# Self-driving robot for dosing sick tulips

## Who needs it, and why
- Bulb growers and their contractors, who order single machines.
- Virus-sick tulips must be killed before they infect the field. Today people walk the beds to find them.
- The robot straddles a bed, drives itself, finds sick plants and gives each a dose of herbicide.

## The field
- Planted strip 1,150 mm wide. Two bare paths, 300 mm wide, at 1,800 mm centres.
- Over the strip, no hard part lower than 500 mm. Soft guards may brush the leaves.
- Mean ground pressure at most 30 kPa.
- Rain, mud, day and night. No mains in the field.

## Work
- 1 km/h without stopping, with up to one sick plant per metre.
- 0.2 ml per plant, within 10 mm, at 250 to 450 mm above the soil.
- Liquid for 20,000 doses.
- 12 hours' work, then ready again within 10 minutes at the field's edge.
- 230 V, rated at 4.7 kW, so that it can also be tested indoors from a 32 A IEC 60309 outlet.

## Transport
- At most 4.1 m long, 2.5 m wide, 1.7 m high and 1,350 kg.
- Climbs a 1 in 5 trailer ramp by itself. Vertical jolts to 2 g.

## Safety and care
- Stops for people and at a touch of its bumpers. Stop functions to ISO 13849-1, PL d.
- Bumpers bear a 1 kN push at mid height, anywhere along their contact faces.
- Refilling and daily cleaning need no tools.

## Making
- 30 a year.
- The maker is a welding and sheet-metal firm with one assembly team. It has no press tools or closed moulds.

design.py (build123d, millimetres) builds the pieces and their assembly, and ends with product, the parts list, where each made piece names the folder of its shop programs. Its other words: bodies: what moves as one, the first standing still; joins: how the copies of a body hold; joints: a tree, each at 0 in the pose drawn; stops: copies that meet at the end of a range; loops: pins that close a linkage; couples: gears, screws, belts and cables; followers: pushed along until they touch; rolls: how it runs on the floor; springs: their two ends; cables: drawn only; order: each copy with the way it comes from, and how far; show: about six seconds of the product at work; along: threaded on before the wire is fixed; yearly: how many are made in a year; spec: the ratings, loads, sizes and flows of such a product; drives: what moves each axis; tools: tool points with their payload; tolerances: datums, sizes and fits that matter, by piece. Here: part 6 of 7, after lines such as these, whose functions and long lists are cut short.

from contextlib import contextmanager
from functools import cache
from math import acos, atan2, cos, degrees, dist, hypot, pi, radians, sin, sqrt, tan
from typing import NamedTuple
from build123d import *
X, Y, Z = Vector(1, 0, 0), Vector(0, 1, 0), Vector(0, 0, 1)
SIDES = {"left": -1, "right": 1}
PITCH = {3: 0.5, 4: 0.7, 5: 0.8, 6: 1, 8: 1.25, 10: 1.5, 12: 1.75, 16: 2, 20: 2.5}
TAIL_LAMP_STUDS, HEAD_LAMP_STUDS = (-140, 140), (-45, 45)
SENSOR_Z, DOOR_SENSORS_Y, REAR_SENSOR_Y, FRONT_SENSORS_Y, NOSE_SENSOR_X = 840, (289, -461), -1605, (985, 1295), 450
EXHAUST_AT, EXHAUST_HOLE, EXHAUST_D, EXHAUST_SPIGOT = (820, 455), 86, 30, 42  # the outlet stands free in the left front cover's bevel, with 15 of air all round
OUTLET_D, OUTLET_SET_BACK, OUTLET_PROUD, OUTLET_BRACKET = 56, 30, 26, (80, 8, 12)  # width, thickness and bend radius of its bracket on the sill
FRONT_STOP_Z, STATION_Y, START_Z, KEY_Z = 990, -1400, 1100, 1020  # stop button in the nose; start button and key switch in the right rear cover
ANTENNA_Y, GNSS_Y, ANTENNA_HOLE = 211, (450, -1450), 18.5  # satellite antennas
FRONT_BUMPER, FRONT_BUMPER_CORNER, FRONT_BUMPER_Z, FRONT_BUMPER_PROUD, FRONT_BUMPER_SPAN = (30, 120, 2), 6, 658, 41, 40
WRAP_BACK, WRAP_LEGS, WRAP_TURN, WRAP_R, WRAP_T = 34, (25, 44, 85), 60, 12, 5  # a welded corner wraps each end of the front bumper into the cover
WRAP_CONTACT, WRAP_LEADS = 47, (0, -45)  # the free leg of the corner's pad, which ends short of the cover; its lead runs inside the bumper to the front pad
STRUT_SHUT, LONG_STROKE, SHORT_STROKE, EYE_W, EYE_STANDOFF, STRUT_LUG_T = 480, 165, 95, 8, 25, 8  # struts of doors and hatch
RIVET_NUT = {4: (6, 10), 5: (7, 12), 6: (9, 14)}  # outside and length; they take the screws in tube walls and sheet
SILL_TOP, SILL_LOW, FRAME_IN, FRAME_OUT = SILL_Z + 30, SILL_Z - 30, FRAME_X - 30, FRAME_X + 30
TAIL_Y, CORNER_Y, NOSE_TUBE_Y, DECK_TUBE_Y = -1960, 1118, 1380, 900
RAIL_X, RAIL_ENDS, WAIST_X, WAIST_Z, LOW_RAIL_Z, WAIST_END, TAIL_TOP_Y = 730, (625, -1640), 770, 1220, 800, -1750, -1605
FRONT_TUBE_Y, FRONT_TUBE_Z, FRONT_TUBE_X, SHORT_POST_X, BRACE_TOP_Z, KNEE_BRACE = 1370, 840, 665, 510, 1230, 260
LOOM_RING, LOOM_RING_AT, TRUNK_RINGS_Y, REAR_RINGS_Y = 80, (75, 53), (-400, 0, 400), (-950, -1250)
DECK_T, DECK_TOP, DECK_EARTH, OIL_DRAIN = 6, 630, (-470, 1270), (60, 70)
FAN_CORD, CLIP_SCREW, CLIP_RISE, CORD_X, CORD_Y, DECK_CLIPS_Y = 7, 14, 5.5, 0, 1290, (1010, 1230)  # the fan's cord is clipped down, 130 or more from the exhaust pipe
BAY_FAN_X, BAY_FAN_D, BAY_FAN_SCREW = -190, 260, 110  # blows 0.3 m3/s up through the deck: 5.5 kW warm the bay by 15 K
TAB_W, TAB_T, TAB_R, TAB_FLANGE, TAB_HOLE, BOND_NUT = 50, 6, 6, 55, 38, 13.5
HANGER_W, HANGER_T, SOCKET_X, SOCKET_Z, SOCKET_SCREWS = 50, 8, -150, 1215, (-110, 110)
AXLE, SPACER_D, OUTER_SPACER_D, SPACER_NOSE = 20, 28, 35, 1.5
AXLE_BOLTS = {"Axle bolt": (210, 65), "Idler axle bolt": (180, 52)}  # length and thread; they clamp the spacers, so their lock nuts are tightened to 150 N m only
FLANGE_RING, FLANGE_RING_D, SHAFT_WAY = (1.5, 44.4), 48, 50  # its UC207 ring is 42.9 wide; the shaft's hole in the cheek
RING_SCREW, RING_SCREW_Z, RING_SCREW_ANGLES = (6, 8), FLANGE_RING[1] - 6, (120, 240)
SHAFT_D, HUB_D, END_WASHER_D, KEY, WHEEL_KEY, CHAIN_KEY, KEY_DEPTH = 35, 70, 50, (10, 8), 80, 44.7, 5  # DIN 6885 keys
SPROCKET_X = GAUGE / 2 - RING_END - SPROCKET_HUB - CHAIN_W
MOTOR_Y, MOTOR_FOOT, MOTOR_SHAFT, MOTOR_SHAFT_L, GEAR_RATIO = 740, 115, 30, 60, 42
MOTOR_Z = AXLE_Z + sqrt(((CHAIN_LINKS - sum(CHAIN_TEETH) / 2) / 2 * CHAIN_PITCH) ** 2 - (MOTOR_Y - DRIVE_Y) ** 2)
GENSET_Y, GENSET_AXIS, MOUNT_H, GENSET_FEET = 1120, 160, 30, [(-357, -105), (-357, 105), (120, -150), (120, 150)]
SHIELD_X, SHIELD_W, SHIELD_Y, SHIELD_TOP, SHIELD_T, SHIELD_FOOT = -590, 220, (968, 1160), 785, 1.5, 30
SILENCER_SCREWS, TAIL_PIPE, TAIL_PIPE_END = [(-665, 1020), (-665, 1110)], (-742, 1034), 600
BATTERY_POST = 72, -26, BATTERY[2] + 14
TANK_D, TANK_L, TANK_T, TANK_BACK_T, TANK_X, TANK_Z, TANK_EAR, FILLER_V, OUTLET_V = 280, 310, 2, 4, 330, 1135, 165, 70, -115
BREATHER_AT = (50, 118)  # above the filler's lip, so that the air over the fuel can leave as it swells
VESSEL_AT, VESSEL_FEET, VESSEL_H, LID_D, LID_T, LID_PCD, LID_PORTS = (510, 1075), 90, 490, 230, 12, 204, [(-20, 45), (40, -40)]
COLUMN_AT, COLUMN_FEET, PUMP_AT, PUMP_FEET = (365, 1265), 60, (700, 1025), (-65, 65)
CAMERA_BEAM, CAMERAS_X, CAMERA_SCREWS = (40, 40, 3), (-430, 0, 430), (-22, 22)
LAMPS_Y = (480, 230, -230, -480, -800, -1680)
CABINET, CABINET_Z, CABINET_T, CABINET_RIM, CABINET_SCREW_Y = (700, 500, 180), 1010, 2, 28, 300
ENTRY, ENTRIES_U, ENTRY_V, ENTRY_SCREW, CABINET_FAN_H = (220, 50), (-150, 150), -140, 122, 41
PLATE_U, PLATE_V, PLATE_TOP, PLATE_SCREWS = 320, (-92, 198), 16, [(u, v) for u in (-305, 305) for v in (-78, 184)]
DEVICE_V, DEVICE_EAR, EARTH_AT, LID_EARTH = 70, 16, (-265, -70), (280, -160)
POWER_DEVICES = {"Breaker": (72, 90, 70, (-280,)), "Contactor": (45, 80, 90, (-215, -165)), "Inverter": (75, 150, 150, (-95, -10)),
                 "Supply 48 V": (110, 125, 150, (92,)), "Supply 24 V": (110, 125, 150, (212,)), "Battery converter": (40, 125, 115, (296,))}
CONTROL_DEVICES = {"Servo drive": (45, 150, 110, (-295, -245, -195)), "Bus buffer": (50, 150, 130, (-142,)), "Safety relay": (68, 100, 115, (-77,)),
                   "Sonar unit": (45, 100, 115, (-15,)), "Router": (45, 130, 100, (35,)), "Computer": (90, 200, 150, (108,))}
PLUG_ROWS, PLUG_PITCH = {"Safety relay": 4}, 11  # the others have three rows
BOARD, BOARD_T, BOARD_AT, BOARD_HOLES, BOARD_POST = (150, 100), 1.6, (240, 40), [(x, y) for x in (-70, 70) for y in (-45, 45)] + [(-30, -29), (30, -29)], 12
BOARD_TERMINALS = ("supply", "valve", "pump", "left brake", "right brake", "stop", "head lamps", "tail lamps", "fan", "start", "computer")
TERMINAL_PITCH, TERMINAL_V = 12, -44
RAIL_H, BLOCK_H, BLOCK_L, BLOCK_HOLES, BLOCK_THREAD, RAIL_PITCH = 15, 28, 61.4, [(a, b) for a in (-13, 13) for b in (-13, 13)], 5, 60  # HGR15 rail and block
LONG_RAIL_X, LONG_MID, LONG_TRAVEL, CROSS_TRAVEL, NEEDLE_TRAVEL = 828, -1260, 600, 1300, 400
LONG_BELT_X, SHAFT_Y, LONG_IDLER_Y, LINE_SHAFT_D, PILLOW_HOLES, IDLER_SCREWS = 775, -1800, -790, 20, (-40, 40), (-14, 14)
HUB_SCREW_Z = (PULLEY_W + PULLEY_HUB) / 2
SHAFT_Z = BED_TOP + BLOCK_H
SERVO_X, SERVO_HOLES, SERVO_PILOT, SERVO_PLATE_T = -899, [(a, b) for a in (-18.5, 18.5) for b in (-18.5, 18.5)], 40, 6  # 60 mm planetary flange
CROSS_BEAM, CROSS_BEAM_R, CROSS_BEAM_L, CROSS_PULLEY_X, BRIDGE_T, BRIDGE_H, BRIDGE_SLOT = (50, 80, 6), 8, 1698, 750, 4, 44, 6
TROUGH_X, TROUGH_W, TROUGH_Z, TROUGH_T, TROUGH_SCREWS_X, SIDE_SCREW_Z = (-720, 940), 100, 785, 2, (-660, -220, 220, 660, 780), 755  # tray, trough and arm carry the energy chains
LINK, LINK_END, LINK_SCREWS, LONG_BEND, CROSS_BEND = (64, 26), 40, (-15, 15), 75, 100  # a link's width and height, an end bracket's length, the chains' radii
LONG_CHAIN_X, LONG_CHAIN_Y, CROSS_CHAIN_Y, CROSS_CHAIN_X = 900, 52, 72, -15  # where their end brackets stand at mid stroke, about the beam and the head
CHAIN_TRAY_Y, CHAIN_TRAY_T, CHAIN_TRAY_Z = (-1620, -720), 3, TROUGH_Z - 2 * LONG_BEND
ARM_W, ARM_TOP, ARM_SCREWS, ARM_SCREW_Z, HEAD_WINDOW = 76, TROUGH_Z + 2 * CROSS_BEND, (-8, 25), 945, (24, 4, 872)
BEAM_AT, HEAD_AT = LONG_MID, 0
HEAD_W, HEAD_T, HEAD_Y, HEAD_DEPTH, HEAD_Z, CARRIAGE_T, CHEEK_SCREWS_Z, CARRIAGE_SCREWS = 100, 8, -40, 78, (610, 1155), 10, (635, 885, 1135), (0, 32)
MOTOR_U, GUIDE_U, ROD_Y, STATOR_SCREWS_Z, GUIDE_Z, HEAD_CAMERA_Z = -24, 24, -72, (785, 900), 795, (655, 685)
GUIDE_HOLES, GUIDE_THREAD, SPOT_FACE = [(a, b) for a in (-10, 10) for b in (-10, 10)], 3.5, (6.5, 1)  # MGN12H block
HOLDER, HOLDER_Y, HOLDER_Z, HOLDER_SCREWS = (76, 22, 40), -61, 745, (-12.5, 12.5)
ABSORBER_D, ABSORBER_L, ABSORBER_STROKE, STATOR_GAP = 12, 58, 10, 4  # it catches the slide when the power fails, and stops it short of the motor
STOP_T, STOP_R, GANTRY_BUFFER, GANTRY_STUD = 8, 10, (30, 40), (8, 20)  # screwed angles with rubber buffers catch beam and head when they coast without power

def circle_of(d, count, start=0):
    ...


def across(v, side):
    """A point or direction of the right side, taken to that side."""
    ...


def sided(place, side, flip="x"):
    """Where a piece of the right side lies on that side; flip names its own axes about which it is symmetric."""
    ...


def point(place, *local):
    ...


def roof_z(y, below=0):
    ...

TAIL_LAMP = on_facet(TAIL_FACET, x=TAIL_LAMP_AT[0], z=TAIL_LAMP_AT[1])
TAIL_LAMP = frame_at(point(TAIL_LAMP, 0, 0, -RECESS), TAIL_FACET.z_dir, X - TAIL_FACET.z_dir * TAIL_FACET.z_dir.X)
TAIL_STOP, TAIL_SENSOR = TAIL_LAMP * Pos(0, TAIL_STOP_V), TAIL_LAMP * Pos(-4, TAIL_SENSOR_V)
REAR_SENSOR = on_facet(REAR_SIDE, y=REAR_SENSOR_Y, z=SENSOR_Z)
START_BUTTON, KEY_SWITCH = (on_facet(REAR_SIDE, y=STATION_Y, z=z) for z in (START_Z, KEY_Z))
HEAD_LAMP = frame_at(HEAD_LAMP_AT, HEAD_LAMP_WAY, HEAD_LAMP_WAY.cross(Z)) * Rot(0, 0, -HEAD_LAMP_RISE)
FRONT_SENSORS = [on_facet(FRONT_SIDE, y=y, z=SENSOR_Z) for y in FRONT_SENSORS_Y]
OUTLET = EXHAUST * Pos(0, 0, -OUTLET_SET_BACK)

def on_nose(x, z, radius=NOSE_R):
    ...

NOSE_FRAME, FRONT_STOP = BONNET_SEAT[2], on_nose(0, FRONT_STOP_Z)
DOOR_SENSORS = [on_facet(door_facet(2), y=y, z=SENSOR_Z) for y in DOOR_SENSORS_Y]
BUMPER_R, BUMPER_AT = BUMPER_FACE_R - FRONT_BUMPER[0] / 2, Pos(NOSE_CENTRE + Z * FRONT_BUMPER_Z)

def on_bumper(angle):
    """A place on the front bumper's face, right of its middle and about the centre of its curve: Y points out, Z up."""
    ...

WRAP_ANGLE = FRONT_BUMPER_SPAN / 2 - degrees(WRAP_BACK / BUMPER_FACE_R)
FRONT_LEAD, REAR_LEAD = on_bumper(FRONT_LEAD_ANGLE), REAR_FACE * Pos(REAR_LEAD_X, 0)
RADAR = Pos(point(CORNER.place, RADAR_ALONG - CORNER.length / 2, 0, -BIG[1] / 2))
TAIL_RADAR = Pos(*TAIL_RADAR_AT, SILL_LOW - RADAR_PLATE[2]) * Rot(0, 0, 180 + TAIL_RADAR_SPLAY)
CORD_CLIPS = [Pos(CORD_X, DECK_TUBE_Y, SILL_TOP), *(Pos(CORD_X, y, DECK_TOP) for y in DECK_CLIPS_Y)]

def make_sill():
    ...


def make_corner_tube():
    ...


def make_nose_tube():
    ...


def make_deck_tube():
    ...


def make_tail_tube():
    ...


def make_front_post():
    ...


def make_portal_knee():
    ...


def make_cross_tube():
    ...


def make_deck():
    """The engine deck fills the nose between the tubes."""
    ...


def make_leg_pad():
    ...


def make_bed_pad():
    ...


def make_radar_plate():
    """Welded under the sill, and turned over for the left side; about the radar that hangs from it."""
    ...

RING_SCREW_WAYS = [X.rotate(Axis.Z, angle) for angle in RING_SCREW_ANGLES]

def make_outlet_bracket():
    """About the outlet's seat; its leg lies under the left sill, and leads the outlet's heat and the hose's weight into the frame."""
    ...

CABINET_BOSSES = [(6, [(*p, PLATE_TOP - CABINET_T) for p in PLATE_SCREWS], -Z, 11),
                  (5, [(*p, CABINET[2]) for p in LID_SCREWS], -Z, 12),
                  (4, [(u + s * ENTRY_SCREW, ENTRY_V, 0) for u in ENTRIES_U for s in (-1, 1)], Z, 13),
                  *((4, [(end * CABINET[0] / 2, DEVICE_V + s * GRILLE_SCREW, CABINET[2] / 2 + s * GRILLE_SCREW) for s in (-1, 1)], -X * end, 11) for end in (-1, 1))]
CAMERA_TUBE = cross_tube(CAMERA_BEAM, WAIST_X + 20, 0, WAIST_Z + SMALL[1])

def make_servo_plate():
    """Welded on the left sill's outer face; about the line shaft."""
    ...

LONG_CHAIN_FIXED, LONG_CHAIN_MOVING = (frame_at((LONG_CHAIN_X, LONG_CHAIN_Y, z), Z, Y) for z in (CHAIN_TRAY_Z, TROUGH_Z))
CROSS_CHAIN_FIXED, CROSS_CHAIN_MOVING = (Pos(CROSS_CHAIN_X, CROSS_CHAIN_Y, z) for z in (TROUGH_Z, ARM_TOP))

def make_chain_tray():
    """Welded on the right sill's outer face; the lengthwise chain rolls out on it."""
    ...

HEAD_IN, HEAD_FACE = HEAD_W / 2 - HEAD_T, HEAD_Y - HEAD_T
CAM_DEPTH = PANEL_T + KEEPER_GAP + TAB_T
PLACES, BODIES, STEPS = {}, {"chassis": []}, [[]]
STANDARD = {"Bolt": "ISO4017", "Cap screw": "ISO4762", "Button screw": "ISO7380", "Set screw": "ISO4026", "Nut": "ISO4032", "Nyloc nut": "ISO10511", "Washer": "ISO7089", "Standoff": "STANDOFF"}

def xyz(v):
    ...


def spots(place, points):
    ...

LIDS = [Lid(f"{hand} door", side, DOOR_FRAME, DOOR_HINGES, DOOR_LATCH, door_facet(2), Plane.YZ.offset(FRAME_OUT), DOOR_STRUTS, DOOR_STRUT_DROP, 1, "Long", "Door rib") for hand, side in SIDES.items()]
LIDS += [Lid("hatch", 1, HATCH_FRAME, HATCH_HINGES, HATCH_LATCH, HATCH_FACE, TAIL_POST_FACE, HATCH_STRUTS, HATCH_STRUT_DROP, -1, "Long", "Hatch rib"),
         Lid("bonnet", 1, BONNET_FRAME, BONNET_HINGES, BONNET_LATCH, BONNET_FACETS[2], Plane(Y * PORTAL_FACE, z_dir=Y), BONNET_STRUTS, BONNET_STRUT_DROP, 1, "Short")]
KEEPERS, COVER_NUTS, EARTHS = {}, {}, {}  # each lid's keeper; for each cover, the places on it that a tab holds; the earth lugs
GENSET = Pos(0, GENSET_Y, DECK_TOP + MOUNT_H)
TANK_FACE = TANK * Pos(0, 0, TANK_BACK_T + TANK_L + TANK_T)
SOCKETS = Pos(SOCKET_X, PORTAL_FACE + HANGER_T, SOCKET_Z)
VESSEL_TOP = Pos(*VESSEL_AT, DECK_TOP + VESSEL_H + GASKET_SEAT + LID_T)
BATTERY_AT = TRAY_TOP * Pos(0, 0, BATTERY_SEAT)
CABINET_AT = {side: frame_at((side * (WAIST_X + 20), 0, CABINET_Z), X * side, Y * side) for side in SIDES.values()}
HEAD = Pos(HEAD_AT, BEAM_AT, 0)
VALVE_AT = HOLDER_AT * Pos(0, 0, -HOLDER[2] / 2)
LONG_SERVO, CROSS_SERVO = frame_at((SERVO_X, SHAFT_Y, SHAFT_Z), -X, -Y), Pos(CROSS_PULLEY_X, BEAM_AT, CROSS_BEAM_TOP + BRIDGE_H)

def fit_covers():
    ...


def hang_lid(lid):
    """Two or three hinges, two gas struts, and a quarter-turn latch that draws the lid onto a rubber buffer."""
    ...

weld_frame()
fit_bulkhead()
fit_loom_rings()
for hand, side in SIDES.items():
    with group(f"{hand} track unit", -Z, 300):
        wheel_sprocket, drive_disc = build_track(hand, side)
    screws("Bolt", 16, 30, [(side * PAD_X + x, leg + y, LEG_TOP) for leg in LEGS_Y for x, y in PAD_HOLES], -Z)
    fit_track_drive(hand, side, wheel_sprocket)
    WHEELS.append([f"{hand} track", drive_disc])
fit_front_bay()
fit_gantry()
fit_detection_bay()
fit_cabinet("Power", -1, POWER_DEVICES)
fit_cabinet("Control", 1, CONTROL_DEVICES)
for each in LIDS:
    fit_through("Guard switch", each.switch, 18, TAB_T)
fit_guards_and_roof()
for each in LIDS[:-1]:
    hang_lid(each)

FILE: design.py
fit_covers()
hang_lid(LIDS[-1])


# ================================================================ cables and hoses
CABLES, LANES = [], {}
TRUNK_X, TRUNK_Z, REAR_TRUNK_X, REAR_TRUNK_Z, CROSSING_Y, RISER_Y, LANE = 700, 866, WAIST_X + LOOM_RING_AT[0], 1140, 535, -680, 11
LONG_LOOP, CROSS_LOOP, NEEDLE_LOOP = (travel / 4 + 10 for travel in (LONG_TRAVEL, CROSS_TRAVEL, 2 * NEEDLE_TRAVEL))  # the straight run before each loop
DOOR_LOOP, DOOR_LOOP_X, DOOR_LOOP_Z, DOOR_LEAD_Z = 340, (770, 850), 1360, 1400  # a door's lead hangs in a loop along the hinge, from the frame to the door
CORD, ORANGE, DATA, BLUE, EARTH, MAINS, RED = "black rubber", "#d86a14 plastic", "#9a9da2 plastic", "#1f7fe0 plastic", "#a8c020 plastic", "#7a4a20 plastic", "#c0201c plastic"


def cable(d, finish, *route):
    """route: corners, which are rounded; a (point, direction) pair is passed as it is; a body's name holds for the points after it."""
    body, marks = "chassis", []
    for item in route:
        if isinstance(item, str):
            body = item
        else:
            marks.append((body, Vector(item[0]), Vector(item[1])) if isinstance(item, list) else (body, Vector(item), None))
    through = []
    for k, (body, at, way) in enumerate(marks):
        before, after = at - marks[max(k - 1, 0)][1], marks[min(k + 1, len(marks) - 1)][1] - at
        if way is not None or k in (0, len(marks) - 1):
            through.append((body, at, way if way is not None else before + after))
        elif before.get_angle(after) > 1:
            reach = min(4 * d * tan(radians(before.get_angle(after)) / 2), before.length * (0.49 + 0.45 * (k == 1)), after.length * (0.49 + 0.45 * (k == len(marks) - 2)))
            through += [(body, at - before.normalized() * reach, before), (body, at + after.normalized() * reach, after)]
    CABLES.append({"d": d, "finish": finish, "through": [[body, xyz(at), xyz(way.normalized())] for body, at, way in through]})


def next_free(*key):
    LANES[key] = LANES.get(key, -1) + 1
    return LANES[key]


def plug(name, k=0):
    """The next free socket under copy k of a device, or a terminal of the output board."""
    if name in BOARD_TERMINALS:
        u = BOARD_AT[0] + (BOARD_TERMINALS.index(name) - len(BOARD_TERMINALS) // 2) * TERMINAL_PITCH
        return point(CABINET_AT[1], u, BOARD_AT[1] - BOARD[1] / 2, PLATE_TOP + BOARD_POST + BOARD_T + 4)
    (w, h, d, places), (column, row) = {**POWER_DEVICES, **CONTROL_DEVICES}[name], divmod(next_free(name, k), PLUG_ROWS.get(name, 3))
    return point(CABINET_AT[-1 if name in POWER_DEVICES else 1], places[k] - w / 2 + 8 + column * PLUG_PITCH, DEVICE_V - h / 2 - 10, PLATE_TOP + 32 + row * PLUG_PITCH)


def leave(start, end):
    """From a plug out through its cabinet's front (1) or rear (-1) entry to the trunk; gives those points and the lane's offset."""
    side = 1 if start.X > 0 else -1
    n = next_free(side, end)
    lane = Vector(n % 3 - 1, (n + n // 3) % 3 - 1, n // 3 % 3 - 1) * LANE
    y, z = end * (ENTRIES_U[1] - 90 + n * 5 % 19 * 10), TRUNK_Z + lane.Z
    return [[start, -Z], [(side * (WAIST_X + 35), y, z), -X * side], Vector(side * TRUNK_X + lane.X, y, z)], lane


def forward(start, side, y):
    """Along the trunk, across behind the bulkhead if need be, and on as far as y."""
    route, lane = leave(start, 1)
    if start.X * side < 0:
        route += [lane + (s * TRUNK_X, CROSSING_Y, TRUNK_Z) for s in (-side, side)]
    return route + [Vector(side * TRUNK_X + lane.X, y, TRUNK_Z + lane.Z)]


def aft(start, side, y):
    """Along the trunk, up and across before the gantry's reach, and outside the waist rail as far as y."""
    route, lane = leave(start, -1)
    x = TRUNK_X if start.X > 0 else -TRUNK_X
    route += [lane + (x, RISER_Y, TRUNK_Z), lane + (x, RISER_Y, REAR_TRUNK_Z), lane + (side * REAR_TRUNK_X, RISER_Y, REAR_TRUNK_Z)]
    return then(route, dict(y=y))


def moved(p, x=None, y=None, z=None):
    return Vector(*(old if new is None else new for old, new in zip(Vector(p), (x, y, z))))


def then(route, *moves):
    """Goes on from a route's end; each move gives the coordinates that change."""
    for move in moves:
        route = route + [moved(route[-1], **move)]
    return route


def back(route):
    return [[item[0], -Vector(item[1])] if isinstance(item, list) else item for item in route[::-1]]


def tail(place, side, depth):
    """Into the back of a fitting."""
    place = sided(place, side)
    return [point(place, 0, 0, -depth), Plane(place).z_dir]


def jumper(d, finish, a, b, drop=70):
    low = min(a.Z, b.Z) - drop
    cable(d, finish, a, moved(a, z=low), moved(b, z=low), b)


def connect(d, finish, *devices):
    """From each device to the next, under their plugs or from cabinet to cabinet; a device is its name, or (name, copy)."""
    for pair in zip(devices, devices[1:]):
        a, b = (plug(device) if isinstance(device, str) else plug(*device) for device in pair)
        if a.X * b.X > 0:
            jumper(d, finish, a, b, min(a.Z, b.Z) - CABINET_Z + 70 + next_free("jumper") % 5 * 8)
        else:
            (near, lane), far = leave(a, 1), leave(b, 1)[0]
            cable(d, finish, *then(near, dict(y=CROSSING_Y + lane.Y), dict(x=far[-1].X)), *back(far))


INVERTERS, SERVO_DRIVES = [("Inverter", k) for k in range(2)], [("Servo drive", k) for k in range(3)]


def wire_power():
    inlet = point(SOCKETS, -20, 285, 34)
    cable(14, CORD, [point(GENSET, -280, -20, GENSET_AXIS + 135), Z], [inlet + Vector(-55, 150, -90), Z], [inlet, -Y])
    cable(12, CORD, *then(forward(plug("Breaker"), -1, 900), dict(x=SOCKET_X - 90), dict(z=1020), dict(y=690), dict(z=SOCKET_Z - 90)))
    drop = then([Vector(SOCKET_X + 90, 690, SOCKET_Z - 90)], dict(z=1060), dict(x=CORD_X, z=980), dict(y=800, z=SILL_TOP + CLIP_RISE))
    clipped = [[point(place, 0, y, CLIP_RISE), Y] for place in CORD_CLIPS for y in (-35, 35)]
    over_ring = then([Vector(CORD_X, CORD_Y, DECK_TOP + CLIP_RISE)], dict(x=BAY_FAN_X + 80), dict(x=BAY_FAN_X, z=DECK_TOP + 45), dict(y=GENSET_Y), dict(z=DECK_TOP + 18))
    cable(FAN_CORD, CORD, *drop, *clipped, *over_ring)
    cable(4, EARTH, [plug("Breaker"), -Z], EARTHS["cabinet"])
    cable(4, EARTH, *back([EARTHS["cabinet"]]), [point(CABINET_AT[-1], -270, -40, 100), -X], EARTHS["lid"])
    cable(6, EARTH, *then([point(GENSET, -357, 75, 60)], dict(y=DECK_EARTH[1]), dict(z=EARTHS["deck"][0].Z)), EARTHS["deck"])
    connect(6, MAINS, "Breaker", ("Contactor", 0), ("Contactor", 1))
    for load in (*INVERTERS, "Supply 48 V"):
        connect(4, MAINS, ("Contactor", 1), load)
    connect(4, MAINS, "Breaker", "Supply 24 V")
    connect(9, CORD, "Supply 48 V", "Bus buffer", *SERVO_DRIVES[::-1])
    connect(7, CORD, "Supply 24 V", "Battery converter", "supply")
    connect(7, CORD, "Battery converter", "Computer", "Router", "Sonar unit", "Safety relay")
    connect(4, DATA, "Computer", *INVERTERS)
    connect(4, DATA, "Computer", *SERVO_DRIVES[::-1])
    for device in ("Router", "Sonar unit", "Safety relay", "computer"):
        connect(4, DATA, "Computer", device)
    for side, start in ((-1, plug("Supply 24 V")), (1, plug("fan"))):
        hub = point(CABINET_AT[side], CABINET[0] / 2 + 2, DEVICE_V, CABINET[2] / 2)
        cable(3, CORD, *then([start], dict(z=start.Z - 30), dict(x=hub.X, y=hub.Y - side * 22), dict(z=hub.Z)), hub)
    for s, fuse, z, finish in ((1, 20, 900, RED), (-1, 0, 850, CORD)):
        post = point(BATTERY_AT, s * BATTERY_POST[0], BATTERY_POST[1], BATTERY_POST[2] + fuse)
        cable(7, finish, *then([post], dict(z=post.Z + 35), dict(x=post.X - 60, y=GENSET_Y + 155), dict(z=z), dict(x=-120)))
        cable(5, finish, *then(forward(plug("Battery converter"), -1, 880), dict(x=-360 + s * 4), dict(z=post.Z + 50), dict(y=post.Y), dict(x=post.X), dict(z=post.Z)))
    cable(4, CORD, *then(aft(plug("Battery converter"), 1, STATION_Y), dict(z=KEY_Z)), tail(KEY_SWITCH, 1, 45))
    cable(6, CORD, *then(forward(plug("start"), 1, 870), dict(x=-80), dict(y=GENSET_Y - 165)))


def pipe_engine():
    """The fuel hose, the tank's vent hose, and the lagged flexible pipe from the silencer to the outlet."""
    cable(10, CORD, *then([point(TANK_FACE, 0, OUTLET_V, 42)], dict(y=GENSET_Y - 20), dict(x=110)))
    vent = point(TANK_FACE, *BREATHER_AT, 32)
    cable(7, CORD, *then([vent], dict(y=vent.Y + 30), dict(x=60), dict(y=850), dict(z=SILL_LOW)))
    cable(36, "stainless steel", *then([Vector(*TAIL_PIPE, TAIL_PIPE_END)], dict(z=SILL_LOW - 45)), point(OUTLET, 0, 0, -2 * EXHAUST_SPIGOT), point(OUTLET, 0, 0, -EXHAUST_SPIGOT))


def wire_tracks():
    for k, (hand, side) in enumerate(SIDES.items()):
        box = side * (SPROCKET_X - 285)
        cable(10, ORANGE, *then(forward(plug("Inverter", k), side, MOTOR_Y - 20), dict(x=box)))
        cable(5, CORD, *then(forward(plug(f"{hand} brake"), side, MOTOR_Y + 25), dict(x=box)))
        cable(6, DATA, *then(forward(plug("Inverter", k), side, MOTOR_Y + 105), dict(x=side * 95), dict(y=MOTOR_Y), dict(z=MOTOR_Z), dict(x=side * (SPROCKET_X - 595))))


def wire_dosing():
    """Gives the hose that leads on to the head."""
    vessel, column, (px, py) = point(VESSEL_TOP, LID_PORTS[0][0], LID_PORTS[0][1] + 34, 22), Vector(*COLUMN_AT, DECK_TOP + 500), PUMP_AT
    spill = point(VESSEL_TOP, LID_PORTS[1][0] + 26, LID_PORTS[1][1], 16)
    cable(8, BLUE, *then([vessel], dict(y=vessel.Y + 60), dict(z=750), dict(x=px - 16), dict(y=py + 35), dict(z=DECK_TOP + 80)))
    cable(8, BLUE, *then([Vector(px + 16, py + 35, DECK_TOP + 80)], dict(z=790), dict(y=column.Y), dict(x=column.X + 66)))
    cable(8, BLUE, *then([column + Vector(36, 0, -70)], dict(x=660), dict(y=spill.Y), dict(z=spill.Z)), spill)
    cable(5, CORD, *then(forward(plug("pump"), 1, py - 35), dict(z=DECK_TOP + 58)))
    return then([column], dict(z=1190), dict(x=650, y=1220), dict(y=930), dict(z=TRUNK_Z), dict(x=TRUNK_X - 25, y=780))


def energy_chain(fixed, moving, run, body, v):
    """A line's way through an energy chain, v from its middle: the straight run, the loop, and the run back on body."""
    way, level = Plane(fixed).x_dir, LINK[1] / 2
    return [[point(fixed, -LINK_END / 2, v, level), -way], [point(fixed, -LINK_END / 2 - run, v, level), -way], body,
            [point(moving, -LINK_END / 2 - run, v, level), way], [point(moving, -LINK_END / 2, v, level), way]]

def wire_gantry(hose):
    """The links of both energy chains are drawn as their two side bands."""
    beam, head, valve = Pos(0, BEAM_AT, 0), lambda *p: point(HEAD, *p), lambda y, z: point(VALVE_AT, 0, y, z)
    long_chain = lambda v: energy_chain(Pos(0, LONG_MID, 0) * LONG_CHAIN_FIXED, beam * LONG_CHAIN_MOVING, LONG_LOOP, "lengthwise", v)
    cross_chain = lambda v: energy_chain(beam * CROSS_CHAIN_FIXED, HEAD * CROSS_CHAIN_MOVING, CROSS_LOOP, "cross", v)
    for s in (-1, 1):
        cable(14, CORD, *long_chain(s * (LINK[0] / 2 - 7)))
        cable(14, CORD, "lengthwise", *cross_chain(s * (LINK[0] / 2 - 7)))
    cable(9, ORANGE, *then(aft(plug("Servo drive", 0), -1, SHAFT_Y + 100), dict(x=SERVO_X - 132), dict(z=900), dict(y=SHAFT_Y), dict(z=SHAFT_Z + 42)))
    low, high, (_, window_x, window_z) = TROUGH_Z + LINK[1] / 2, ARM_TOP + LINK[1] / 2, HEAD_WINDOW

    def to_trough(route, v):
        route = then(route, dict(y=RISER_Y + v), dict(x=LONG_CHAIN_X - v), dict(z=CHAIN_TRAY_Z + LINK[1] / 2))
        return [*route, *long_chain(v), *then([point(beam, LONG_CHAIN_X - v, CROSS_CHAIN_Y + 30 - v, low)], dict(x=CROSS_PULLEY_X + 65))]

    def under_arm(v, x, z):
        return [head(ARM_W / 2 + 14, CROSS_CHAIN_Y + v, high), head(ARM_W / 2 + 14, CROSS_CHAIN_Y + v, z), head(x, CROSS_CHAIN_Y + v, z)]

    def arch(v, dx, dz, x, y, z):
        """Through the head's window, and in a standing loop down to the valve."""
        foot, front = window_z + 28, HEAD_Y - HEAD_DEPTH - 27
        return [*under_arm(v, window_x + dx, window_z + dz), head(window_x + dx, HEAD_FACE - 20, window_z + dz), head(x, front + 50, foot), [head(x, front + 50, foot + NEEDLE_LOOP), Z],
                "needle", [head(x, front, foot + NEEDLE_LOOP), -Z], moved(head(x, front, 0), z=valve(y, z).Z), valve(y - 30, z), valve(y, z)]

    start = lambda *device: leave(plug(*device), -1)[0]
    servo_plug = point(CROSS_SERVO, 0, -42, 107)
    cable(9, ORANGE, *then(to_trough(start("Servo drive", 1), 13), dict(z=servo_plug.Z), dict(y=servo_plug.Y - 50), dict(x=servo_plug.X)), servo_plug)
    motor = [*under_arm(5, window_x - 6, window_z + 2), head(window_x - 6, ROD_Y, window_z + 2), head(window_x - 2, ROD_Y, 930), head(MOTOR_U + 11.5, ROD_Y, 930)]
    camera = [*under_arm(-15, -HEAD_W / 2, 900), head(-HEAD_W / 2, HEAD_Y + 7, 900), head(-HEAD_W / 2, HEAD_Y + 7, 680), head(-10, HEAD_Y + 7, 680)]
    for d, finish, route, v, down in ((7, ORANGE, start("Servo drive", 2), 5, motor), (8, BLUE, hose, -3, arch(-3, 5, 3, 24, -22, -40)),
                                      (4, CORD, start("valve"), -9.5, arch(-9.5, 0, -7, 35, -10, -15)), (6, DATA, start("Router"), -15, camera)):
        cable(d, finish, *to_trough(route, v), point(beam, CROSS_PULLEY_X - 100, CROSS_CHAIN_Y + v, low), *cross_chain(v), *down)


def wire_detection():
    for k, x in enumerate(CAMERAS_X):
        cable(6, DATA, *then(leave(plug("Computer"), 1)[0], dict(y=100 + k * LANE), dict(z=1375 + k * LANE), dict(x=x), dict(y=55), dict(z=CAMERA_TUBE.a[2] + 66)))
    bars = [Vector(36 - WAIST_X, y, WAIST_Z - 54) for y in LAMPS_Y]
    cable(8, CORD, *then(leave(plug("Supply 24 V"), 1)[0], dict(y=LAMPS_Y[0]), dict(x=bars[0].X, z=bars[0].Z - 60)), bars[0])
    for a, b in zip(bars, bars[1:]):
        jumper(8, CORD, a + X * LANE, b, 40)
    for k, y in enumerate((ANTENNA_Y, GNSS_Y[0])):
        cable(5, CORD, *then(leave(plug("Router"), 1)[0], dict(y=320 + k * LANE), dict(z=1385), dict(x=0), dict(y=y), dict(z=roof_z(y, 14))))
    cable(5, CORD, *then(aft(plug("Router"), 1, RISER_Y)[:-2], dict(z=1440), dict(x=0), dict(y=GNSS_Y[1]), dict(z=roof_z(GNSS_Y[1], 14))))


def wire_body():
    """The sonar sensors hang on six lines, looped from plug to plug; each pair of lamps shares a terminal, in twin ferrules."""
    under = lambda place, side: point(sided(place, side), 0, 0, -22) - Z * 9
    for side in SIDES.values():
        front = [under(p, side) for p in (*FRONT_SENSORS, on_nose(NOSE_SENSOR_X, SENSOR_Z))]
        rear, door = ([under(p, side) for p in places] for places in ((REAR_SENSOR, TAIL_SENSOR), DOOR_SENSORS))
        low = SENSOR_Z - 70
        cable(5, CORD, *then(forward(plug("Sonar unit"), side, 885), dict(x=front[0].X), dict(z=low), dict(y=front[0].Y)), front[0])
        jumper(5, CORD, *front[:2], 50)
        cable(5, CORD, *then([front[1]], dict(z=low - 30), dict(x=side * 600, y=FRONT_TUBE_Y + 35), dict(x=front[2].X, y=front[2].Y)), front[2])
        cable(5, CORD, *then(aft(plug("Sonar unit"), side, REAR_SENSOR_Y + 65), dict(x=rear[0].X - side * 30), dict(z=low), dict(x=rear[0].X, y=rear[0].Y)), rear[0])
        jumper(5, CORD, *rear, 50)
        route = then(forward(plug("Sonar unit"), side, CROSSING_Y - 110), dict(z=DOOR_LEAD_Z))
        y, name = route[-1].Y, "left door" if side < 0 else "right door"
        fixed, swung = Vector(side * DOOR_LOOP_X[0], y - DOOR_LOOP, DOOR_LOOP_Z), Vector(side * DOOR_LOOP_X[1], y, DOOR_LOOP_Z)
        cable(5, CORD, *then(route, dict(x=fixed.X), dict(y=fixed.Y)), [fixed, -Z], name, [swung, Z],
              *then([moved(swung, z=DOOR_LEAD_Z)], dict(x=side * 890), dict(x=door[0].X, z=1240), dict(z=low), dict(y=door[0].Y)), door[0])
        cable(5, CORD, name, *then([door[0]], dict(z=low + 15), dict(y=door[1].Y)), door[1])
        cable(4, CORD, *then(aft(plug("tail lamps"), side, TAIL_TOP_Y), dict(x=side * 900, y=TAIL_TOP_Y - 145, z=1060)), tail(TAIL_LAMP, side, 0))
        cable(4, CORD, *then(forward(plug("head lamps"), side, 910), dict(x=side * 800), dict(y=1050, z=900), dict(x=side * 760, y=1190, z=960)), tail(HEAD_LAMP, side, 0))


def wire_stop_circuit():
    """Every button, lid switch, radar and bumper pad has a two-channel lead of its own to the safety relay; only the corner pads are looped through the front one."""
    relay = lambda: plug("Safety relay")
    for side in SIDES.values():
        corner, inside, (a, b) = sided(BUMPER_AT * on_bumper(WRAP_ANGLE), side, "z"), -FRONT_BUMPER[0] / 2, WRAP_LEADS
        cable(4, CORD, *spots(corner, [(a, WRAP_T, 0), (a, inside, 0), (b, inside, 0), (b, -0.5, 0)]))
    for side, lid in zip(SIDES.values(), LIDS):
        radar, switch = across(point(RADAR, 0, -14, -40), side), tail(lid.switch, 1, 28)
        cable(5, CORD, *then(forward(relay(), side, 860), dict(x=side * (FRAME_OUT + 25)), dict(y=CORNER_Y), dict(z=radar.Z), dict(x=radar.X)), radar)
        cable(5, CORD, *then(forward(relay(), side, switch[0].Y), dict(z=switch[0].Z)), switch)
        cable(5, CORD, *then(aft(relay(), side, TAIL_TOP_Y - 45), dict(x=side * 880, y=TAIL_TOP_Y - 75, z=1240)), tail(TAIL_STOP, side, 45))
        behind = [across(point(TAIL_RADAR, 0, y, -40), side) for y in (-140, -14)]
        cable(5, CORD, *then(aft(relay(), side, behind[0].Y + 60), dict(x=behind[0].X + side * 30, y=behind[0].Y, z=1000), dict(z=700), dict(x=behind[0].X, z=behind[0].Z)), behind[1])
    front, rear = ([point(place, *(way * depth)) for depth in (-110, 0)] for place, way in ((BUMPER_AT * FRONT_LEAD, Y), (REAR_LEAD, Z)))
    cable(5, CORD, *then(forward(relay(), 1, 900), dict(x=640), dict(z=front[0].Z), dict(y=1270), dict(x=front[0].X, y=front[0].Y)), front[1])
    cable(5, CORD, *then(aft(relay(), 1, TAIL_TOP_Y - 80), dict(x=REAR_TRUNK_X + 35, y=SHAFT_Y, z=900), dict(y=TAIL_Y + 45, z=740), dict(x=rear[0].X, z=rear[0].Z)), *rear)
    hatch, bonnet = (tail(lid.switch, 1, 28) for lid in LIDS[2:])
    cable(5, CORD, *then(aft(relay(), 1, TAIL_TOP_Y - 100), dict(z=hatch[0].Z - 30), dict(y=SHAFT_Y - 30), dict(x=hatch[0].X)), hatch)
    cable(5, CORD, *then(forward(relay(), -1, 860), dict(x=-380), dict(z=1085), dict(y=1270), dict(x=bonnet[0].X)), bonnet)
    cable(5, CORD, *then(forward(relay(), -1, 840), dict(x=-340), dict(z=1060), dict(y=1425), dict(x=-70), dict(x=0, z=FRONT_STOP_Z)), tail(FRONT_STOP, 1, 45))
    cable(4, CORD, *then(aft(relay(), 1, STATION_Y + LANE), dict(x=REAR_TRUNK_X + 60, y=STATION_Y, z=START_Z)), tail(START_BUTTON, 1, 45))
    connect(4, CORD, "Sonar unit", "Safety relay")
    for outputs in ([("Contactor", 0), ("Contactor", 1)], INVERTERS, SERVO_DRIVES[::-1], ["stop"]):
        connect(5, CORD, "Safety relay", *outputs)
    cable(5, CORD, *then(forward(relay(), 1, 885), dict(x=-60), dict(y=GENSET_Y - 165)))  # the engine's fuel solenoid


wire_power()
pipe_engine()
wire_tracks()
wire_gantry(wire_dosing())
wire_detection()
wire_body()
wire_stop_circuit()


# ================================================================ what each piece is
S235, S355, PANEL, PLATE, STAINLESS, GALVANISED = "mild steel S235", "structural steel S355", "aluminium 5052-H32", "aluminium 6061-T6", "stainless steel 304", "galvanised steel DX51D"
WHITE, DARK, BLACK, ZINC = "#f0f0ee paint", "#3d3e4a paint", "#222228 paint", "zinc steel"
MADE = [
    (S235, ZINC, "Sill, Corner tube, Nose tube, Deck tube, Tail tube, Front post, Rear post, Portal knee, Top tube, Cross tube, Roof rail, Roof cross tube, Left waist rail, Right waist rail, Cabinet rail, "
                 "Tail post, Front tube, Short post, Brace, Knee brace, Deck, Motor cradle, Leg pad, Bed pad, Servo plate, Chain tray, Tank hanger, Socket hanger, Battery tray, Long tab, Short tab, "
                 "Nose tab, Brace tab, Door keeper, Hatch keeper, Bonnet keeper, Frame lug, Outlet bracket, Radar plate"),
    (S235, ZINC, "Track cheek, Track web, Fork guide, Tension plate, Yoke, Fork plate, Leg, Leg beam, Leg tie, Leg flange, Gusset, "
                 "Bearing spacer, Hub spacer, End washer, Idler bracket, Servo bridge, Battery strap, "
                 "Bumper sleeve, Rail sleeve, Camera sleeve, Beam sleeve, Axle sleeve"),
    (S355, ZINC, "Drive hub, Drive disc"),
    ("wear steel 450 HB", ZINC, "Tooth ring"),
    ("steel C45", ZINC, "Road roller, Top roller, Idler, Drive shaft"),
    (S235, BLACK, "Front bumper, Front bumper lug, Bumper cap, Bumper corner, Rear bumper, Rear bumper end, Rear bumper lug, Rear bumper rib"),
    (S235, "#8d9096 paint", "Left skirt, Right skirt"),
    (GALVANISED, ZINC, "Bulkhead, Curtain strip, Flap strip, Power plate, Control plate"),
    ("ASA", "#f0f0ee plastic", "Left front cover, Right front cover, Left rear cover, Right rear cover, Nose panel"),
    (PANEL, WHITE, "Left door, Right door, Front roof, Rear roof, Lid lug, Door rib, Light screen"),
    (PANEL, DARK, "Hatch, Hatch rib, Bonnet"),
    (PANEL, "aluminium", "Gutter, Rear gutter, Cable trough, Cable arm"),
    (STAINLESS, "stainless steel", "Heat shield, Tank shell, Tank back, Tank front, Vessel lid, Line shaft, Needle, Return spring, Bed shim, Roller spacer, Idler spacer"),
    (PLATE, "aluminium", "Rail bed, Beam foot, Carriage, Head back, Head cheek, Needle holder, Absorber mount"),
    ("aluminium 6063-T6", "black anodised aluminium", "Cross beam"),
    ("aluminium 6063-T6", "aluminium", "Camera beam, Cross gutter"),
    ("rubber EPDM", "black rubber", "Curtain, Battery mat, Lid gasket"),
    ("rubber EPDM", "#8d9096 rubber", "Skirt flap"),
    ("FR4", "green plastic", "Output board"),
    ("steel C45", ZINC, "End roller"),
    ("alloy steel 42CrMo4", "steel", "Cone spacer"),
    (S235, ZINC, "Rail stop, Left cross stop, Right cross stop"),
]


def tapped(d, points, way, depth, male=False, pitch=None):
    return [{"male": male, "d": d, "pitch": pitch or PITCH[d], "from": xyz(p), "to": xyz(Vector(p) + way * depth)} for p in points]


def stud(d, length, at=((0, 0, 0),), pitch=None):
    return tapped(d, at, -Z, length, True, pitch)


def bought(name, material, finish, grams=None, threads=None):
    return {key: value for key, value in {"bought": name, "material": material, "finish": finish, "grams": grams, "threads": threads}.items() if value}


STEEL, ALLOY, PLASTIC, RUBBER, GREY, BLACK_PLASTIC = "steel C45", "aluminium A380", "PA6", "rubber", "#8a8d90 paint", "black plastic"
GEARMOTOR = f"geared motor 230 V three-phase 1.1 kW, helical {GEAR_RATIO}:1, with 24 V spring brake and encoder"
GENERATOR = "diesel generator set 230 V 6 kVA with electric start and fuel solenoid"
SOCKET_UNIT = "socket box IP67, 230 V 32 A with breakers and IEC 60309 inlet"
LONG_MOTOR, CROSS_MOTOR = "servo gearmotor 48 V 400 W 5:1 with absolute encoder", "servo gearmotor 48 V 200 W 3:1 with absolute encoder"
NEEDLE_MOTOR = "tubular linear motor 48 V 67 N with position sensor"
ABSORBER = "hydraulic shock absorber M12 x 1, 10 stroke, 9 J, to 5 m/s, with fixed stop"
CONTACT_PAD = "self-adhesive safety switching pad 24 V, two channels, IP65"
TAPER_BEARING = "tapered roller bearing 30204, 20 x 47 x 15.25, C0 28 kN"
ENCLOSURE = "steel enclosure IP66 700 x 500 x 180 with lid and foam seal"
GUIDE_THREADS = tapped(4, [(*p, BLOCK_H) for p in BLOCK_HOLES], -Z, BLOCK_THREAD)
SERVO_THREADS = tapped(5, [(*p, 0) for p in SERVO_HOLES], Z, 12)
BOUGHT = {
    "Track belt": bought("rubber track belt 230 x 60 x 52 with steel cores", RUBBER, "#2a2826 rubber", 46000),
    "Chain": bought("sealed O-ring roller chain 16B-1, 66 links", STEEL, "blackened steel", 4500),
    "Motor sprocket": bought("hardened sprocket 16B-1 14 teeth, bore 30 with keyway", STEEL, "steel"),
    "Wheel sprocket": bought("hardened sprocket 16B-1 19 teeth, hub on both sides, bore 35 with keyway", STEEL, "steel"),
    "Wheel key": bought("parallel key DIN 6885 A 10 x 8 x 80", STEEL, "steel"),
    "Sprocket key": bought("parallel key DIN 6885 B 10 x 8 x 45", STEEL, "steel"),
    **{name: bought(f"hexagon bolt DIN 931 M{AXLE} x {length}", STEEL, ZINC, None, stud(AXLE, thread, [(0, 0, thread - length)])) for name, (length, thread) in AXLE_BOLTS.items()},
    "Shaft screw": bought("hexagon bolt M12 x 30 with locking patch", STEEL, ZINC, None, stud(12, 30)),
    **{f"Rivet nut M{d}": bought(f"flush rivet nut M{d}", S235, ZINC, None, tapped(d, [(0, 0, -length / 2)], -Z, length / 2)) for d, (_, length) in RIVET_NUT.items()},
    "Bearing inner ring": {"bought": "BEARING 6204"},
    "Bearing outer ring": {"bought": "BEARING 6204"},
    "Bearing cone": bought(TAPER_BEARING, "bearing steel 100Cr6", "steel", 80),
    "Bearing cup": bought(TAPER_BEARING, "bearing steel 100Cr6", "steel", 40),
    "Roller seal": bought("shaft seal 35 x 47 x 5, NBR, with dust lip", "rubber NBR", "black rubber"),
    "Axle shim": bought("shim washer 20 x 35 x 1", STAINLESS, "stainless steel"),
    "Flange housing": bought("flange bearing unit UCFL207, sealed", "cast iron", GREY, 800),
    "Flange insert": bought("flange bearing unit UCFL207, sealed", STEEL, "steel", 400,
                            [thread for way in RING_SCREW_WAYS for thread in tapped(RING_SCREW[0], [Z * RING_SCREW_Z + way * SHAFT_D / 2], way, (FLANGE_RING_D - SHAFT_D) / 2)]),
    "Gearbox": bought(GEARMOTOR, "cast iron", GREY, 17000),
    "Track motor": bought(GEARMOTOR, ALLOY, GREY, 21000),
    "Gearbox shaft": bought(GEARMOTOR, STEEL, "steel", None, tapped(12, [(MOTOR_SHAFT_L, 0, 0)], -X, 28)),
    "Engine": bought(GENERATOR, ALLOY, "aluminium", 46000),
    "Engine cowl": bought(GENERATOR, S235, BLACK, 3000),
    "Air filter": bought(GENERATOR, PLASTIC, BLACK_PLASTIC, 1200),
    "Fan cover": bought(GENERATOR, S235, BLACK, 6000),
    "Alternator": bought(GENERATOR, S235, BLACK, 29000),
    "Alternator flange": bought(GENERATOR, ALLOY, "aluminium", 2000),
    "Alternator shield": bought(GENERATOR, ALLOY, "aluminium", 2500),
    "Alternator cap": bought(GENERATOR, PLASTIC, BLACK_PLASTIC, 500),
    "Engine mount": bought("rubber mount 50 x 30 with M10 studs", RUBBER, "black rubber", 160, stud(10, 20) + tapped(10, [(0, 0, MOUNT_H)], Z, 35, True)),
    "Silencer": bought("silencer with wire guard and flexible pipe", STAINLESS, "stainless steel", 3800, tapped(8, [(*p, SHIELD_TOP) for p in SILENCER_SCREWS], -Z, 16)),
    "Exhaust outlet": bought("double-walled exhaust outlet M56 for 30 mm pipe", STAINLESS, "stainless steel", None, stud(OUTLET_D, 20, pitch=1.5)),
    "Cord clip": bought("rubber-lined cable clip 7 x 12", STAINLESS, "stainless steel"),
    "Bay fan": bought("axial fan 250 mm 230 V 120 W with guard", S235, BLACK, 2300),
    "Vent grille": bought("exit filter 150 mm, IP54", PLASTIC, BLACK_PLASTIC, 120),
    "Battery": bought("lead-acid starter battery 12 V 20 Ah", "PP", BLACK_PLASTIC, 6200),
    "Battery fuse": bought("battery terminal clamp with fuses 150 A and 30 A", PLASTIC, "#c0201c plastic", 90),
    "Filler neck": bought("weld-in filler neck 54 with sealed bayonet cap", STAINLESS, "stainless steel"),
    "Filler cap": bought("weld-in filler neck 54 with sealed bayonet cap", PLASTIC, BLACK_PLASTIC),
    "Fuel cock": bought("weld-in fuel cock, 6 mm", STAINLESS, "stainless steel"),
    "Tank breather": bought("weld-in tank breather with roll-over valve, 6 mm", STAINLESS, "stainless steel"),
    "Socket box": bought(SOCKET_UNIT, RUBBER, BLACK_PLASTIC, 2600),
    "Large socket": bought(SOCKET_UNIT, PLASTIC, "#1470d0 plastic", 450),
    "Small socket": bought(SOCKET_UNIT, PLASTIC, "#1470d0 plastic", 70),
    "Dosing vessel": bought("PVC vessel 10 litres with flange", "PVC", "#5d6278 plastic", None, tapped(8, [(*p, VESSEL_H) for p in circle_of(LID_PCD, 6)], -Z, 20)),
    "Filter column": bought("PVC filter and pulse damper column", "PVC", "#5d6278 plastic", 2600),
    "Vessel neck": bought("weld-on neck 40 with breather cap", STAINLESS, "stainless steel"),
    "Vessel cap": bought("weld-on neck 40 with breather cap", "PP", BLACK_PLASTIC),
    "Ball valve": bought("ball valve, 6 mm, with lever and dip tube", STAINLESS, "stainless steel", 220, stud(12, LID_T)),
    "Valve lever": bought("ball valve, 6 mm, with lever and dip tube", ALLOY, "#d0202c paint"),
    "Return valve": bought("pressure relief valve 1.5 bar with gauge 50 mm", STAINLESS, "stainless steel", 190, stud(12, LID_T)),
    "Pump": bought("self-priming diaphragm pump 24 V 24 W", PLASTIC, BLACK_PLASTIC, 700),
    "Grommet": bought("rubber grommet 92 x 63", RUBBER, "black rubber"),
    "Loom ring": bought("split cable ring 80 with foot", PLASTIC, BLACK_PLASTIC),
    "Foam": bought("profiled acoustic foam, self-adhesive", "foam", "#45464a plastic", 120),
    "Short foam": bought("profiled acoustic foam, self-adhesive, 450 long", "foam", "#45464a plastic", 80),
    "Top duct": bought("slotted wiring duct 40 x 40 x 1380", "PVC", "#b4b2ae plastic"),
    "Brace duct": bought("slotted wiring duct 40 x 40 x 740", "PVC", "#b4b2ae plastic"),
    "Cabinet": bought(ENCLOSURE, S235, "light grey paint", None, [t for d, mouths, way, depth in CABINET_BOSSES for t in tapped(d, mouths, way, depth)]),
    "Power lid": bought(ENCLOSURE, S235, "light grey paint"),
    "Control lid": bought(ENCLOSURE, S235, "light grey paint"),
    "Cabinet seal": bought("self-adhesive foam seal 10 x 3, EPDM", "foam", "black rubber"),
    "Breaker": bought("circuit breaker 230 V 25 A with insulation monitor", PLASTIC, "light grey plastic", 450),
    "Contactor": bought("safety contactor 32 A, coil 24 V", PLASTIC, "dark grey plastic", 420),
    "Inverter": bought("frequency inverter 230 V 1.5 kW with power factor correction, heat sink, fan and safe torque off", PLASTIC, "dark grey plastic", 1500),
    "Supply 48 V": bought("power supply 230 V to 48 V 20 A with power factor correction", ALLOY, "aluminium", 1900),
    "Supply 24 V": bought("power supply 230 V to 24 V 30 A with power factor correction and an electronic fuse on each output", ALLOY, "aluminium", 1500),
    "Battery converter": bought("DC UPS 24 V 15 A for a 12 V battery, with charger and remote on-off", ALLOY, "aluminium", 650),
    "Bus buffer": bought("capacitor buffer 48 V 2 F, 60 A peak, with brake chopper and resistor", ALLOY, "aluminium", 1300),
    "Servo drive": bought("servo drive 48 V 30 A peak with safe torque off", ALLOY, "dark grey paint", 600),
    "Safety relay": bought("configurable two-channel safety relay 24 V, 32 inputs, five pairs of contacts", PLASTIC, "yellow plastic", 450),
    "Sonar unit": bought("safety evaluation unit 24 V for ultrasonic sensors, six lines, PL d", PLASTIC, "yellow plastic", 300),
    "Router": bought("mobile router with RTK receiver, tilt sensor and switch 24 V 15 W", ALLOY, "dark grey paint", 550),
    "Computer": bought("fanless vision computer 24 V 120 W", ALLOY, BLACK, 3600),
    "Guard switch": bought("coded RFID safety switch M18 24 V, two channels, assured on within 20 and off beyond 35", PLASTIC, BLACK_PLASTIC, 60, stud(18, 28, pitch=1)),
    "Switch actuator": bought("coded RFID actuator 30 x 4 for metal faces", PLASTIC, BLACK_PLASTIC),
    "Lane radar": bought("safety radar sensor 24 V 3 W, two channels, PL d, IP67", PLASTIC, BLACK_PLASTIC, 200),
    "Front contact pad": bought(f"{CONTACT_PAD}, 1530 x 106 x 10", "rubber EPDM", "#222228 rubber", 1100),
    "Corner contact pad": bought(f"{CONTACT_PAD}, moulded round a corner of {WRAP_TURN} degrees, 106 x 10", "rubber EPDM", "#222228 rubber", 90),
    "Rear contact pad": bought(f"{CONTACT_PAD}, 1610 x 120 x 10", "rubber EPDM", "#222228 rubber", 1300),
    "Key switch": bought("key switch 22 mm", PLASTIC, BLACK_PLASTIC, 70, stud(22, 45, pitch=1)),
    "Start button": bought("start and reset button 22 mm", PLASTIC, "#1c9a48 plastic", 50, stud(22, 45, pitch=1)),
    "Earth stud": bought("earth stud M6 x 16", "brass C360", "brass", None, tapped(6, [(0, 0, 0)], Z, 16, True)),
    "Earth lug": bought("earth lug M6 with serrated lock washer", "brass C360", "chrome"),
    "Cable entry": bought("cable entry frame 220 x 50, IP54", RUBBER, "black rubber"),
    "Cabinet fan": bought("filter fan 120 mm 24 V 4 W, IP54", PLASTIC, BLACK_PLASTIC, 350),
    "Detection camera": bought("colour camera 5 MP in sealed case, PoE 6 W", ALLOY, BLACK, 850, tapped(6, [(x, 0, 0) for x in CAMERA_SCREWS], Y, 14)),
    "Light bar": bought("LED light bar 24 V 60 W", "aluminium 6063-T6", "#fff1c4 plastic", 1900),
    "Long rail": bought("chrome-plated linear guide HGR15 x 710 with block", STEEL, "chrome"),
    "Long block": bought("chrome-plated linear guide HGR15 x 710 with block", STEEL, "chrome", 180, GUIDE_THREADS),
    "Floating rail": bought("chrome-plated linear guide 15 x 710 with floating block, 1 of side play", STEEL, "chrome"),
    "Floating block": bought("chrome-plated linear guide 15 x 710 with floating block, 1 of side play", STEEL, "chrome", 180, GUIDE_THREADS),
    "Cross rail": bought("chrome-plated linear guide HGR15 x 1420 with block", STEEL, "chrome"),
    "Cross block": bought("chrome-plated linear guide HGR15 x 1420 with block", STEEL, "chrome", 180, GUIDE_THREADS),
    "Needle rail": bought("stainless linear guide MGN12 x 500 with block", "stainless steel 420", "stainless steel", None, tapped(4, [(0, -13, z) for z in HOLDER_SCREWS], Y, 8)),
    "Needle block": bought("stainless linear guide MGN12 x 500 with block", "stainless steel 420", "stainless steel", 54, tapped(3, [(a, 0, b) for a, b in GUIDE_HOLES], -Y, GUIDE_THREAD)),
    "Gantry buffer": bought("rubber buffer 30 x 40, 55 Shore A, with M8 stud and thread lock", RUBBER, "black rubber", 50, stud(*GANTRY_STUD)),
    "Buffer": bought("rubber buffer 20 x 25 with M6 stud", RUBBER, "black rubber", None, stud(6, TAB_T)),
    "Pillow housing": bought("pillow block bearing KP004", "zinc", "aluminium"),
    "Pillow insert": bought("pillow block bearing KP004", STEEL, "steel", None, tapped(5, [(-15.5, 0, BLOCK_H + 10)], Z, 6.5)),
    "Long pulley": bought("toothed pulley AT5 30 teeth, bore 20", PLATE, "aluminium", None, tapped(5, [(0, 10, HUB_SCREW_Z)], Y, 7)),
    "Cross pulley": bought("toothed pulley AT5 30 teeth, bore 14", PLATE, "aluminium", None, tapped(5, [(0, 7, HUB_SCREW_Z)], Y, 10)),
    "Idler pulley": bought("idler pulley AT5 30 teeth on ball bearings", PLATE, "aluminium"),
    "Idler sleeve": bought("idler pulley AT5 30 teeth on ball bearings", STEEL, "steel"),
    "Long belt": bought("toothed belt AT5 x 16 x 2170", RUBBER, "black rubber"),
    "Cross belt": bought("toothed belt AT5 x 16 x 3150", RUBBER, "black rubber"),
    "Belt clamp": bought("belt clamp AT5 x 16", PLATE, "aluminium"),
    "Long servo": bought(LONG_MOTOR, ALLOY, BLACK, 2200, SERVO_THREADS),
    "Long servo shaft": bought(LONG_MOTOR, STEEL, "steel", 150),
    "Shaft coupling": bought("Oldham coupling 45 x 46 with clamp hubs, bores 14 and 20", PLATE, "aluminium"),
    "Long chain end": bought("energy chain 64 x 26, radius 75, 560 long, with two end brackets", PLASTIC, BLACK_PLASTIC),
    "Cross chain end": bought("energy chain 64 x 26, radius 100, 990 long, with two end brackets", PLASTIC, BLACK_PLASTIC),
    "Cross servo": bought(CROSS_MOTOR, ALLOY, BLACK, 1750, SERVO_THREADS),
    "Cross servo shaft": bought(CROSS_MOTOR, STEEL, "steel", 150),
    "Needle stator": bought(NEEDLE_MOTOR, ALLOY, "aluminium", 480, tapped(4, [(0, HEAD_FACE - ROD_Y, z) for z in STATOR_SCREWS_Z], -Y, 10)),
    "Needle slider": bought(NEEDLE_MOTOR, STAINLESS, "stainless steel", 480, tapped(5, [(0, 0, 0)], Z, 14)),
    "Shock absorber": bought(ABSORBER, STEEL, "blackened steel", 28, tapped(ABSORBER_D, [(0, 0, 0)], Z, ABSORBER_L, True, 1)),
    "Absorber plunger": bought(ABSORBER, STEEL, "chrome"),
    "Dosing valve": bought("solenoid dosing valve 24 V 5 W, normally closed", STAINLESS, "stainless steel", 60, tapped(8, [(0, 0, 0)], Z, 10, True) + tapped(6, [(0, 0, -50)], Z, 7)),
    "Needle hub": bought("needle fitting M6", STAINLESS, "stainless steel", None, tapped(6, [(0, 0, 0)], Z, 6, True)),
    "Head camera": bought("colour camera 2 MP with 130 degree lens, PoE 3 W", ALLOY, BLACK, 110, tapped(4, [(0, 0, z) for z in HEAD_CAMERA_Z], Y, 8)),
    "Ultrasonic sensor": bought("safety ultrasonic sensor M18 24 V 1 W", PLASTIC, BLACK_PLASTIC, 30, stud(18, 28, pitch=1)),
    "Tail stop button": bought("emergency stop button 22 mm, two contacts", PLASTIC, "#c0201c plastic", 70, stud(22, 45, pitch=1)),
    "Front stop button": bought("emergency stop button 22 mm with shroud, two contacts", PLASTIC, "#c0201c plastic", 110, stud(22, 45, pitch=1)),
    "Stub antenna": bought("mobile antenna M18", PLASTIC, BLACK_PLASTIC, 40, stud(18, 14, pitch=1)),
    "Satellite antenna": bought("RTK satellite antenna M18", "ASA", "#f0f0ee plastic", 140, stud(18, 14, pitch=1)),
    "Lock nut M12": bought("lock nut M12 x 1", STEEL, ZINC, None, tapped(12, [(0, 0, 0)], Z, 4, pitch=1)),
    "Lock nut M18": bought("lock nut M18 x 1", "brass C360", "chrome", None, tapped(18, [(0, 0, 0)], Z, 4, pitch=1)),
    "Lock nut M22": bought("lock nut M22 x 1", "brass C360", "chrome", None, tapped(22, [(0, 0, 0)], Z, 4, pitch=1)),
    "Lock nut M56": bought("lock nut M56 x 1.5", STAINLESS, "stainless steel", None, tapped(56, [(0, 0, 0)], Z, 4, pitch=1.5)),
    "Tail lamp": bought("LED tail lamp 24 V 4 W", "PC", "#ff2a30 plastic", 220, stud(6, 16, [(0, v, 0) for v in TAIL_LAMP_STUDS])),
    "Head lamp": bought("LED running lamp 24 V 5 W", "PC", "#dfe6ee plastic", 60, stud(6, 16, [(0, v, 0) for v in HEAD_LAMP_STUDS])),
    "Bonded nut": bought("bonding fastener 38 with M8 thread", STAINLESS, "stainless steel", None, tapped(8, [(0, 0, BOND_NUT)], -Z, 12)),
    "Cover washer": bought("hardened washer DIN 6340 8.4 x 23 x 4", STEEL, ZINC),
    "Fixed leaf": bought("butt hinge 60 x 60", STAINLESS, "stainless steel"),
    "Moving leaf": bought("butt hinge 60 x 60", STAINLESS, "stainless steel"),
    "Latch body": bought("quarter-turn latch with detent", PLASTIC, BLACK_PLASTIC, None, stud(22, 30, pitch=1)),
    "Latch handle": bought("quarter-turn latch with detent", "zinc", BLACK, None, tapped(5, [(0, 0, -CAM_DEPTH - 3.8)], Z, 13)),
    "Latch cam": bought("latch cam 42", S235, ZINC),
    "Long strut tube": bought("gas strut 480 x 165, 200 N", S235, BLACK, 240),
    "Long strut rod": bought("gas strut 480 x 165, 200 N", STEEL, "chrome"),
    "Short strut tube": bought("gas strut 480 x 95, 250 N", S235, BLACK, 240),
    "Short strut rod": bought("gas strut 480 x 95, 250 N", STEEL, "chrome"),

    "Strut pin": bought("shoulder screw ISO 7379 10 x M8", STEEL, ZINC, None, stud(8, STRUT_LUG_T + 1)),
}
PIECES = {name: {"folder": name.lower().replace(" ", "_"), "material": material, "finish": finish} for material, finish, names in MADE for name in names.split(", ")}
PIECES |= BOUGHT
PIECES |= {name: {"bought": f"{STANDARD[name.rpartition(' ')[0]]} {name.rpartition(' ')[2]}"} for name in PLACES if name.rpartition(" ")[0] in STANDARD}


def copies(name, piece):
    return [place * piece for place in PLACES[name]]


if __name__ == "__main__":
    assembly = Compound(children=[
        *copies("Deck tube", make_deck_tube()),  # Deck tube
        *copies("Sill", make_sill()),  # Sill
        *copies("Tail tube", make_tail_tube()),  # Tail tube
        *copies("Corner tube", make_corner_tube()),  # Corner tube
        *copies("Nose tube", make_nose_tube()),  # Nose tube
        *copies("Deck", make_deck()),  # Deck
        *copies("Leg pad", make_leg_pad()),  # Leg pad
        *copies("Bed pad", make_bed_pad()),  # Bed pad
        *copies("Servo plate", make_servo_plate()),  # Servo plate
        *copies("Chain tray", make_chain_tray()),  # Chain tray
        *copies("Radar plate", make_radar_plate()),  # Radar plate
        *copies("Outlet bracket", make_outlet_bracket()),  # Outlet bracket
        *copies("Front post", make_front_post()),  # Front post
        *copies("Cross tube", make_cross_tube()),  # Cross tube
        *copies("Portal knee", make_portal_knee()),  # Portal knee
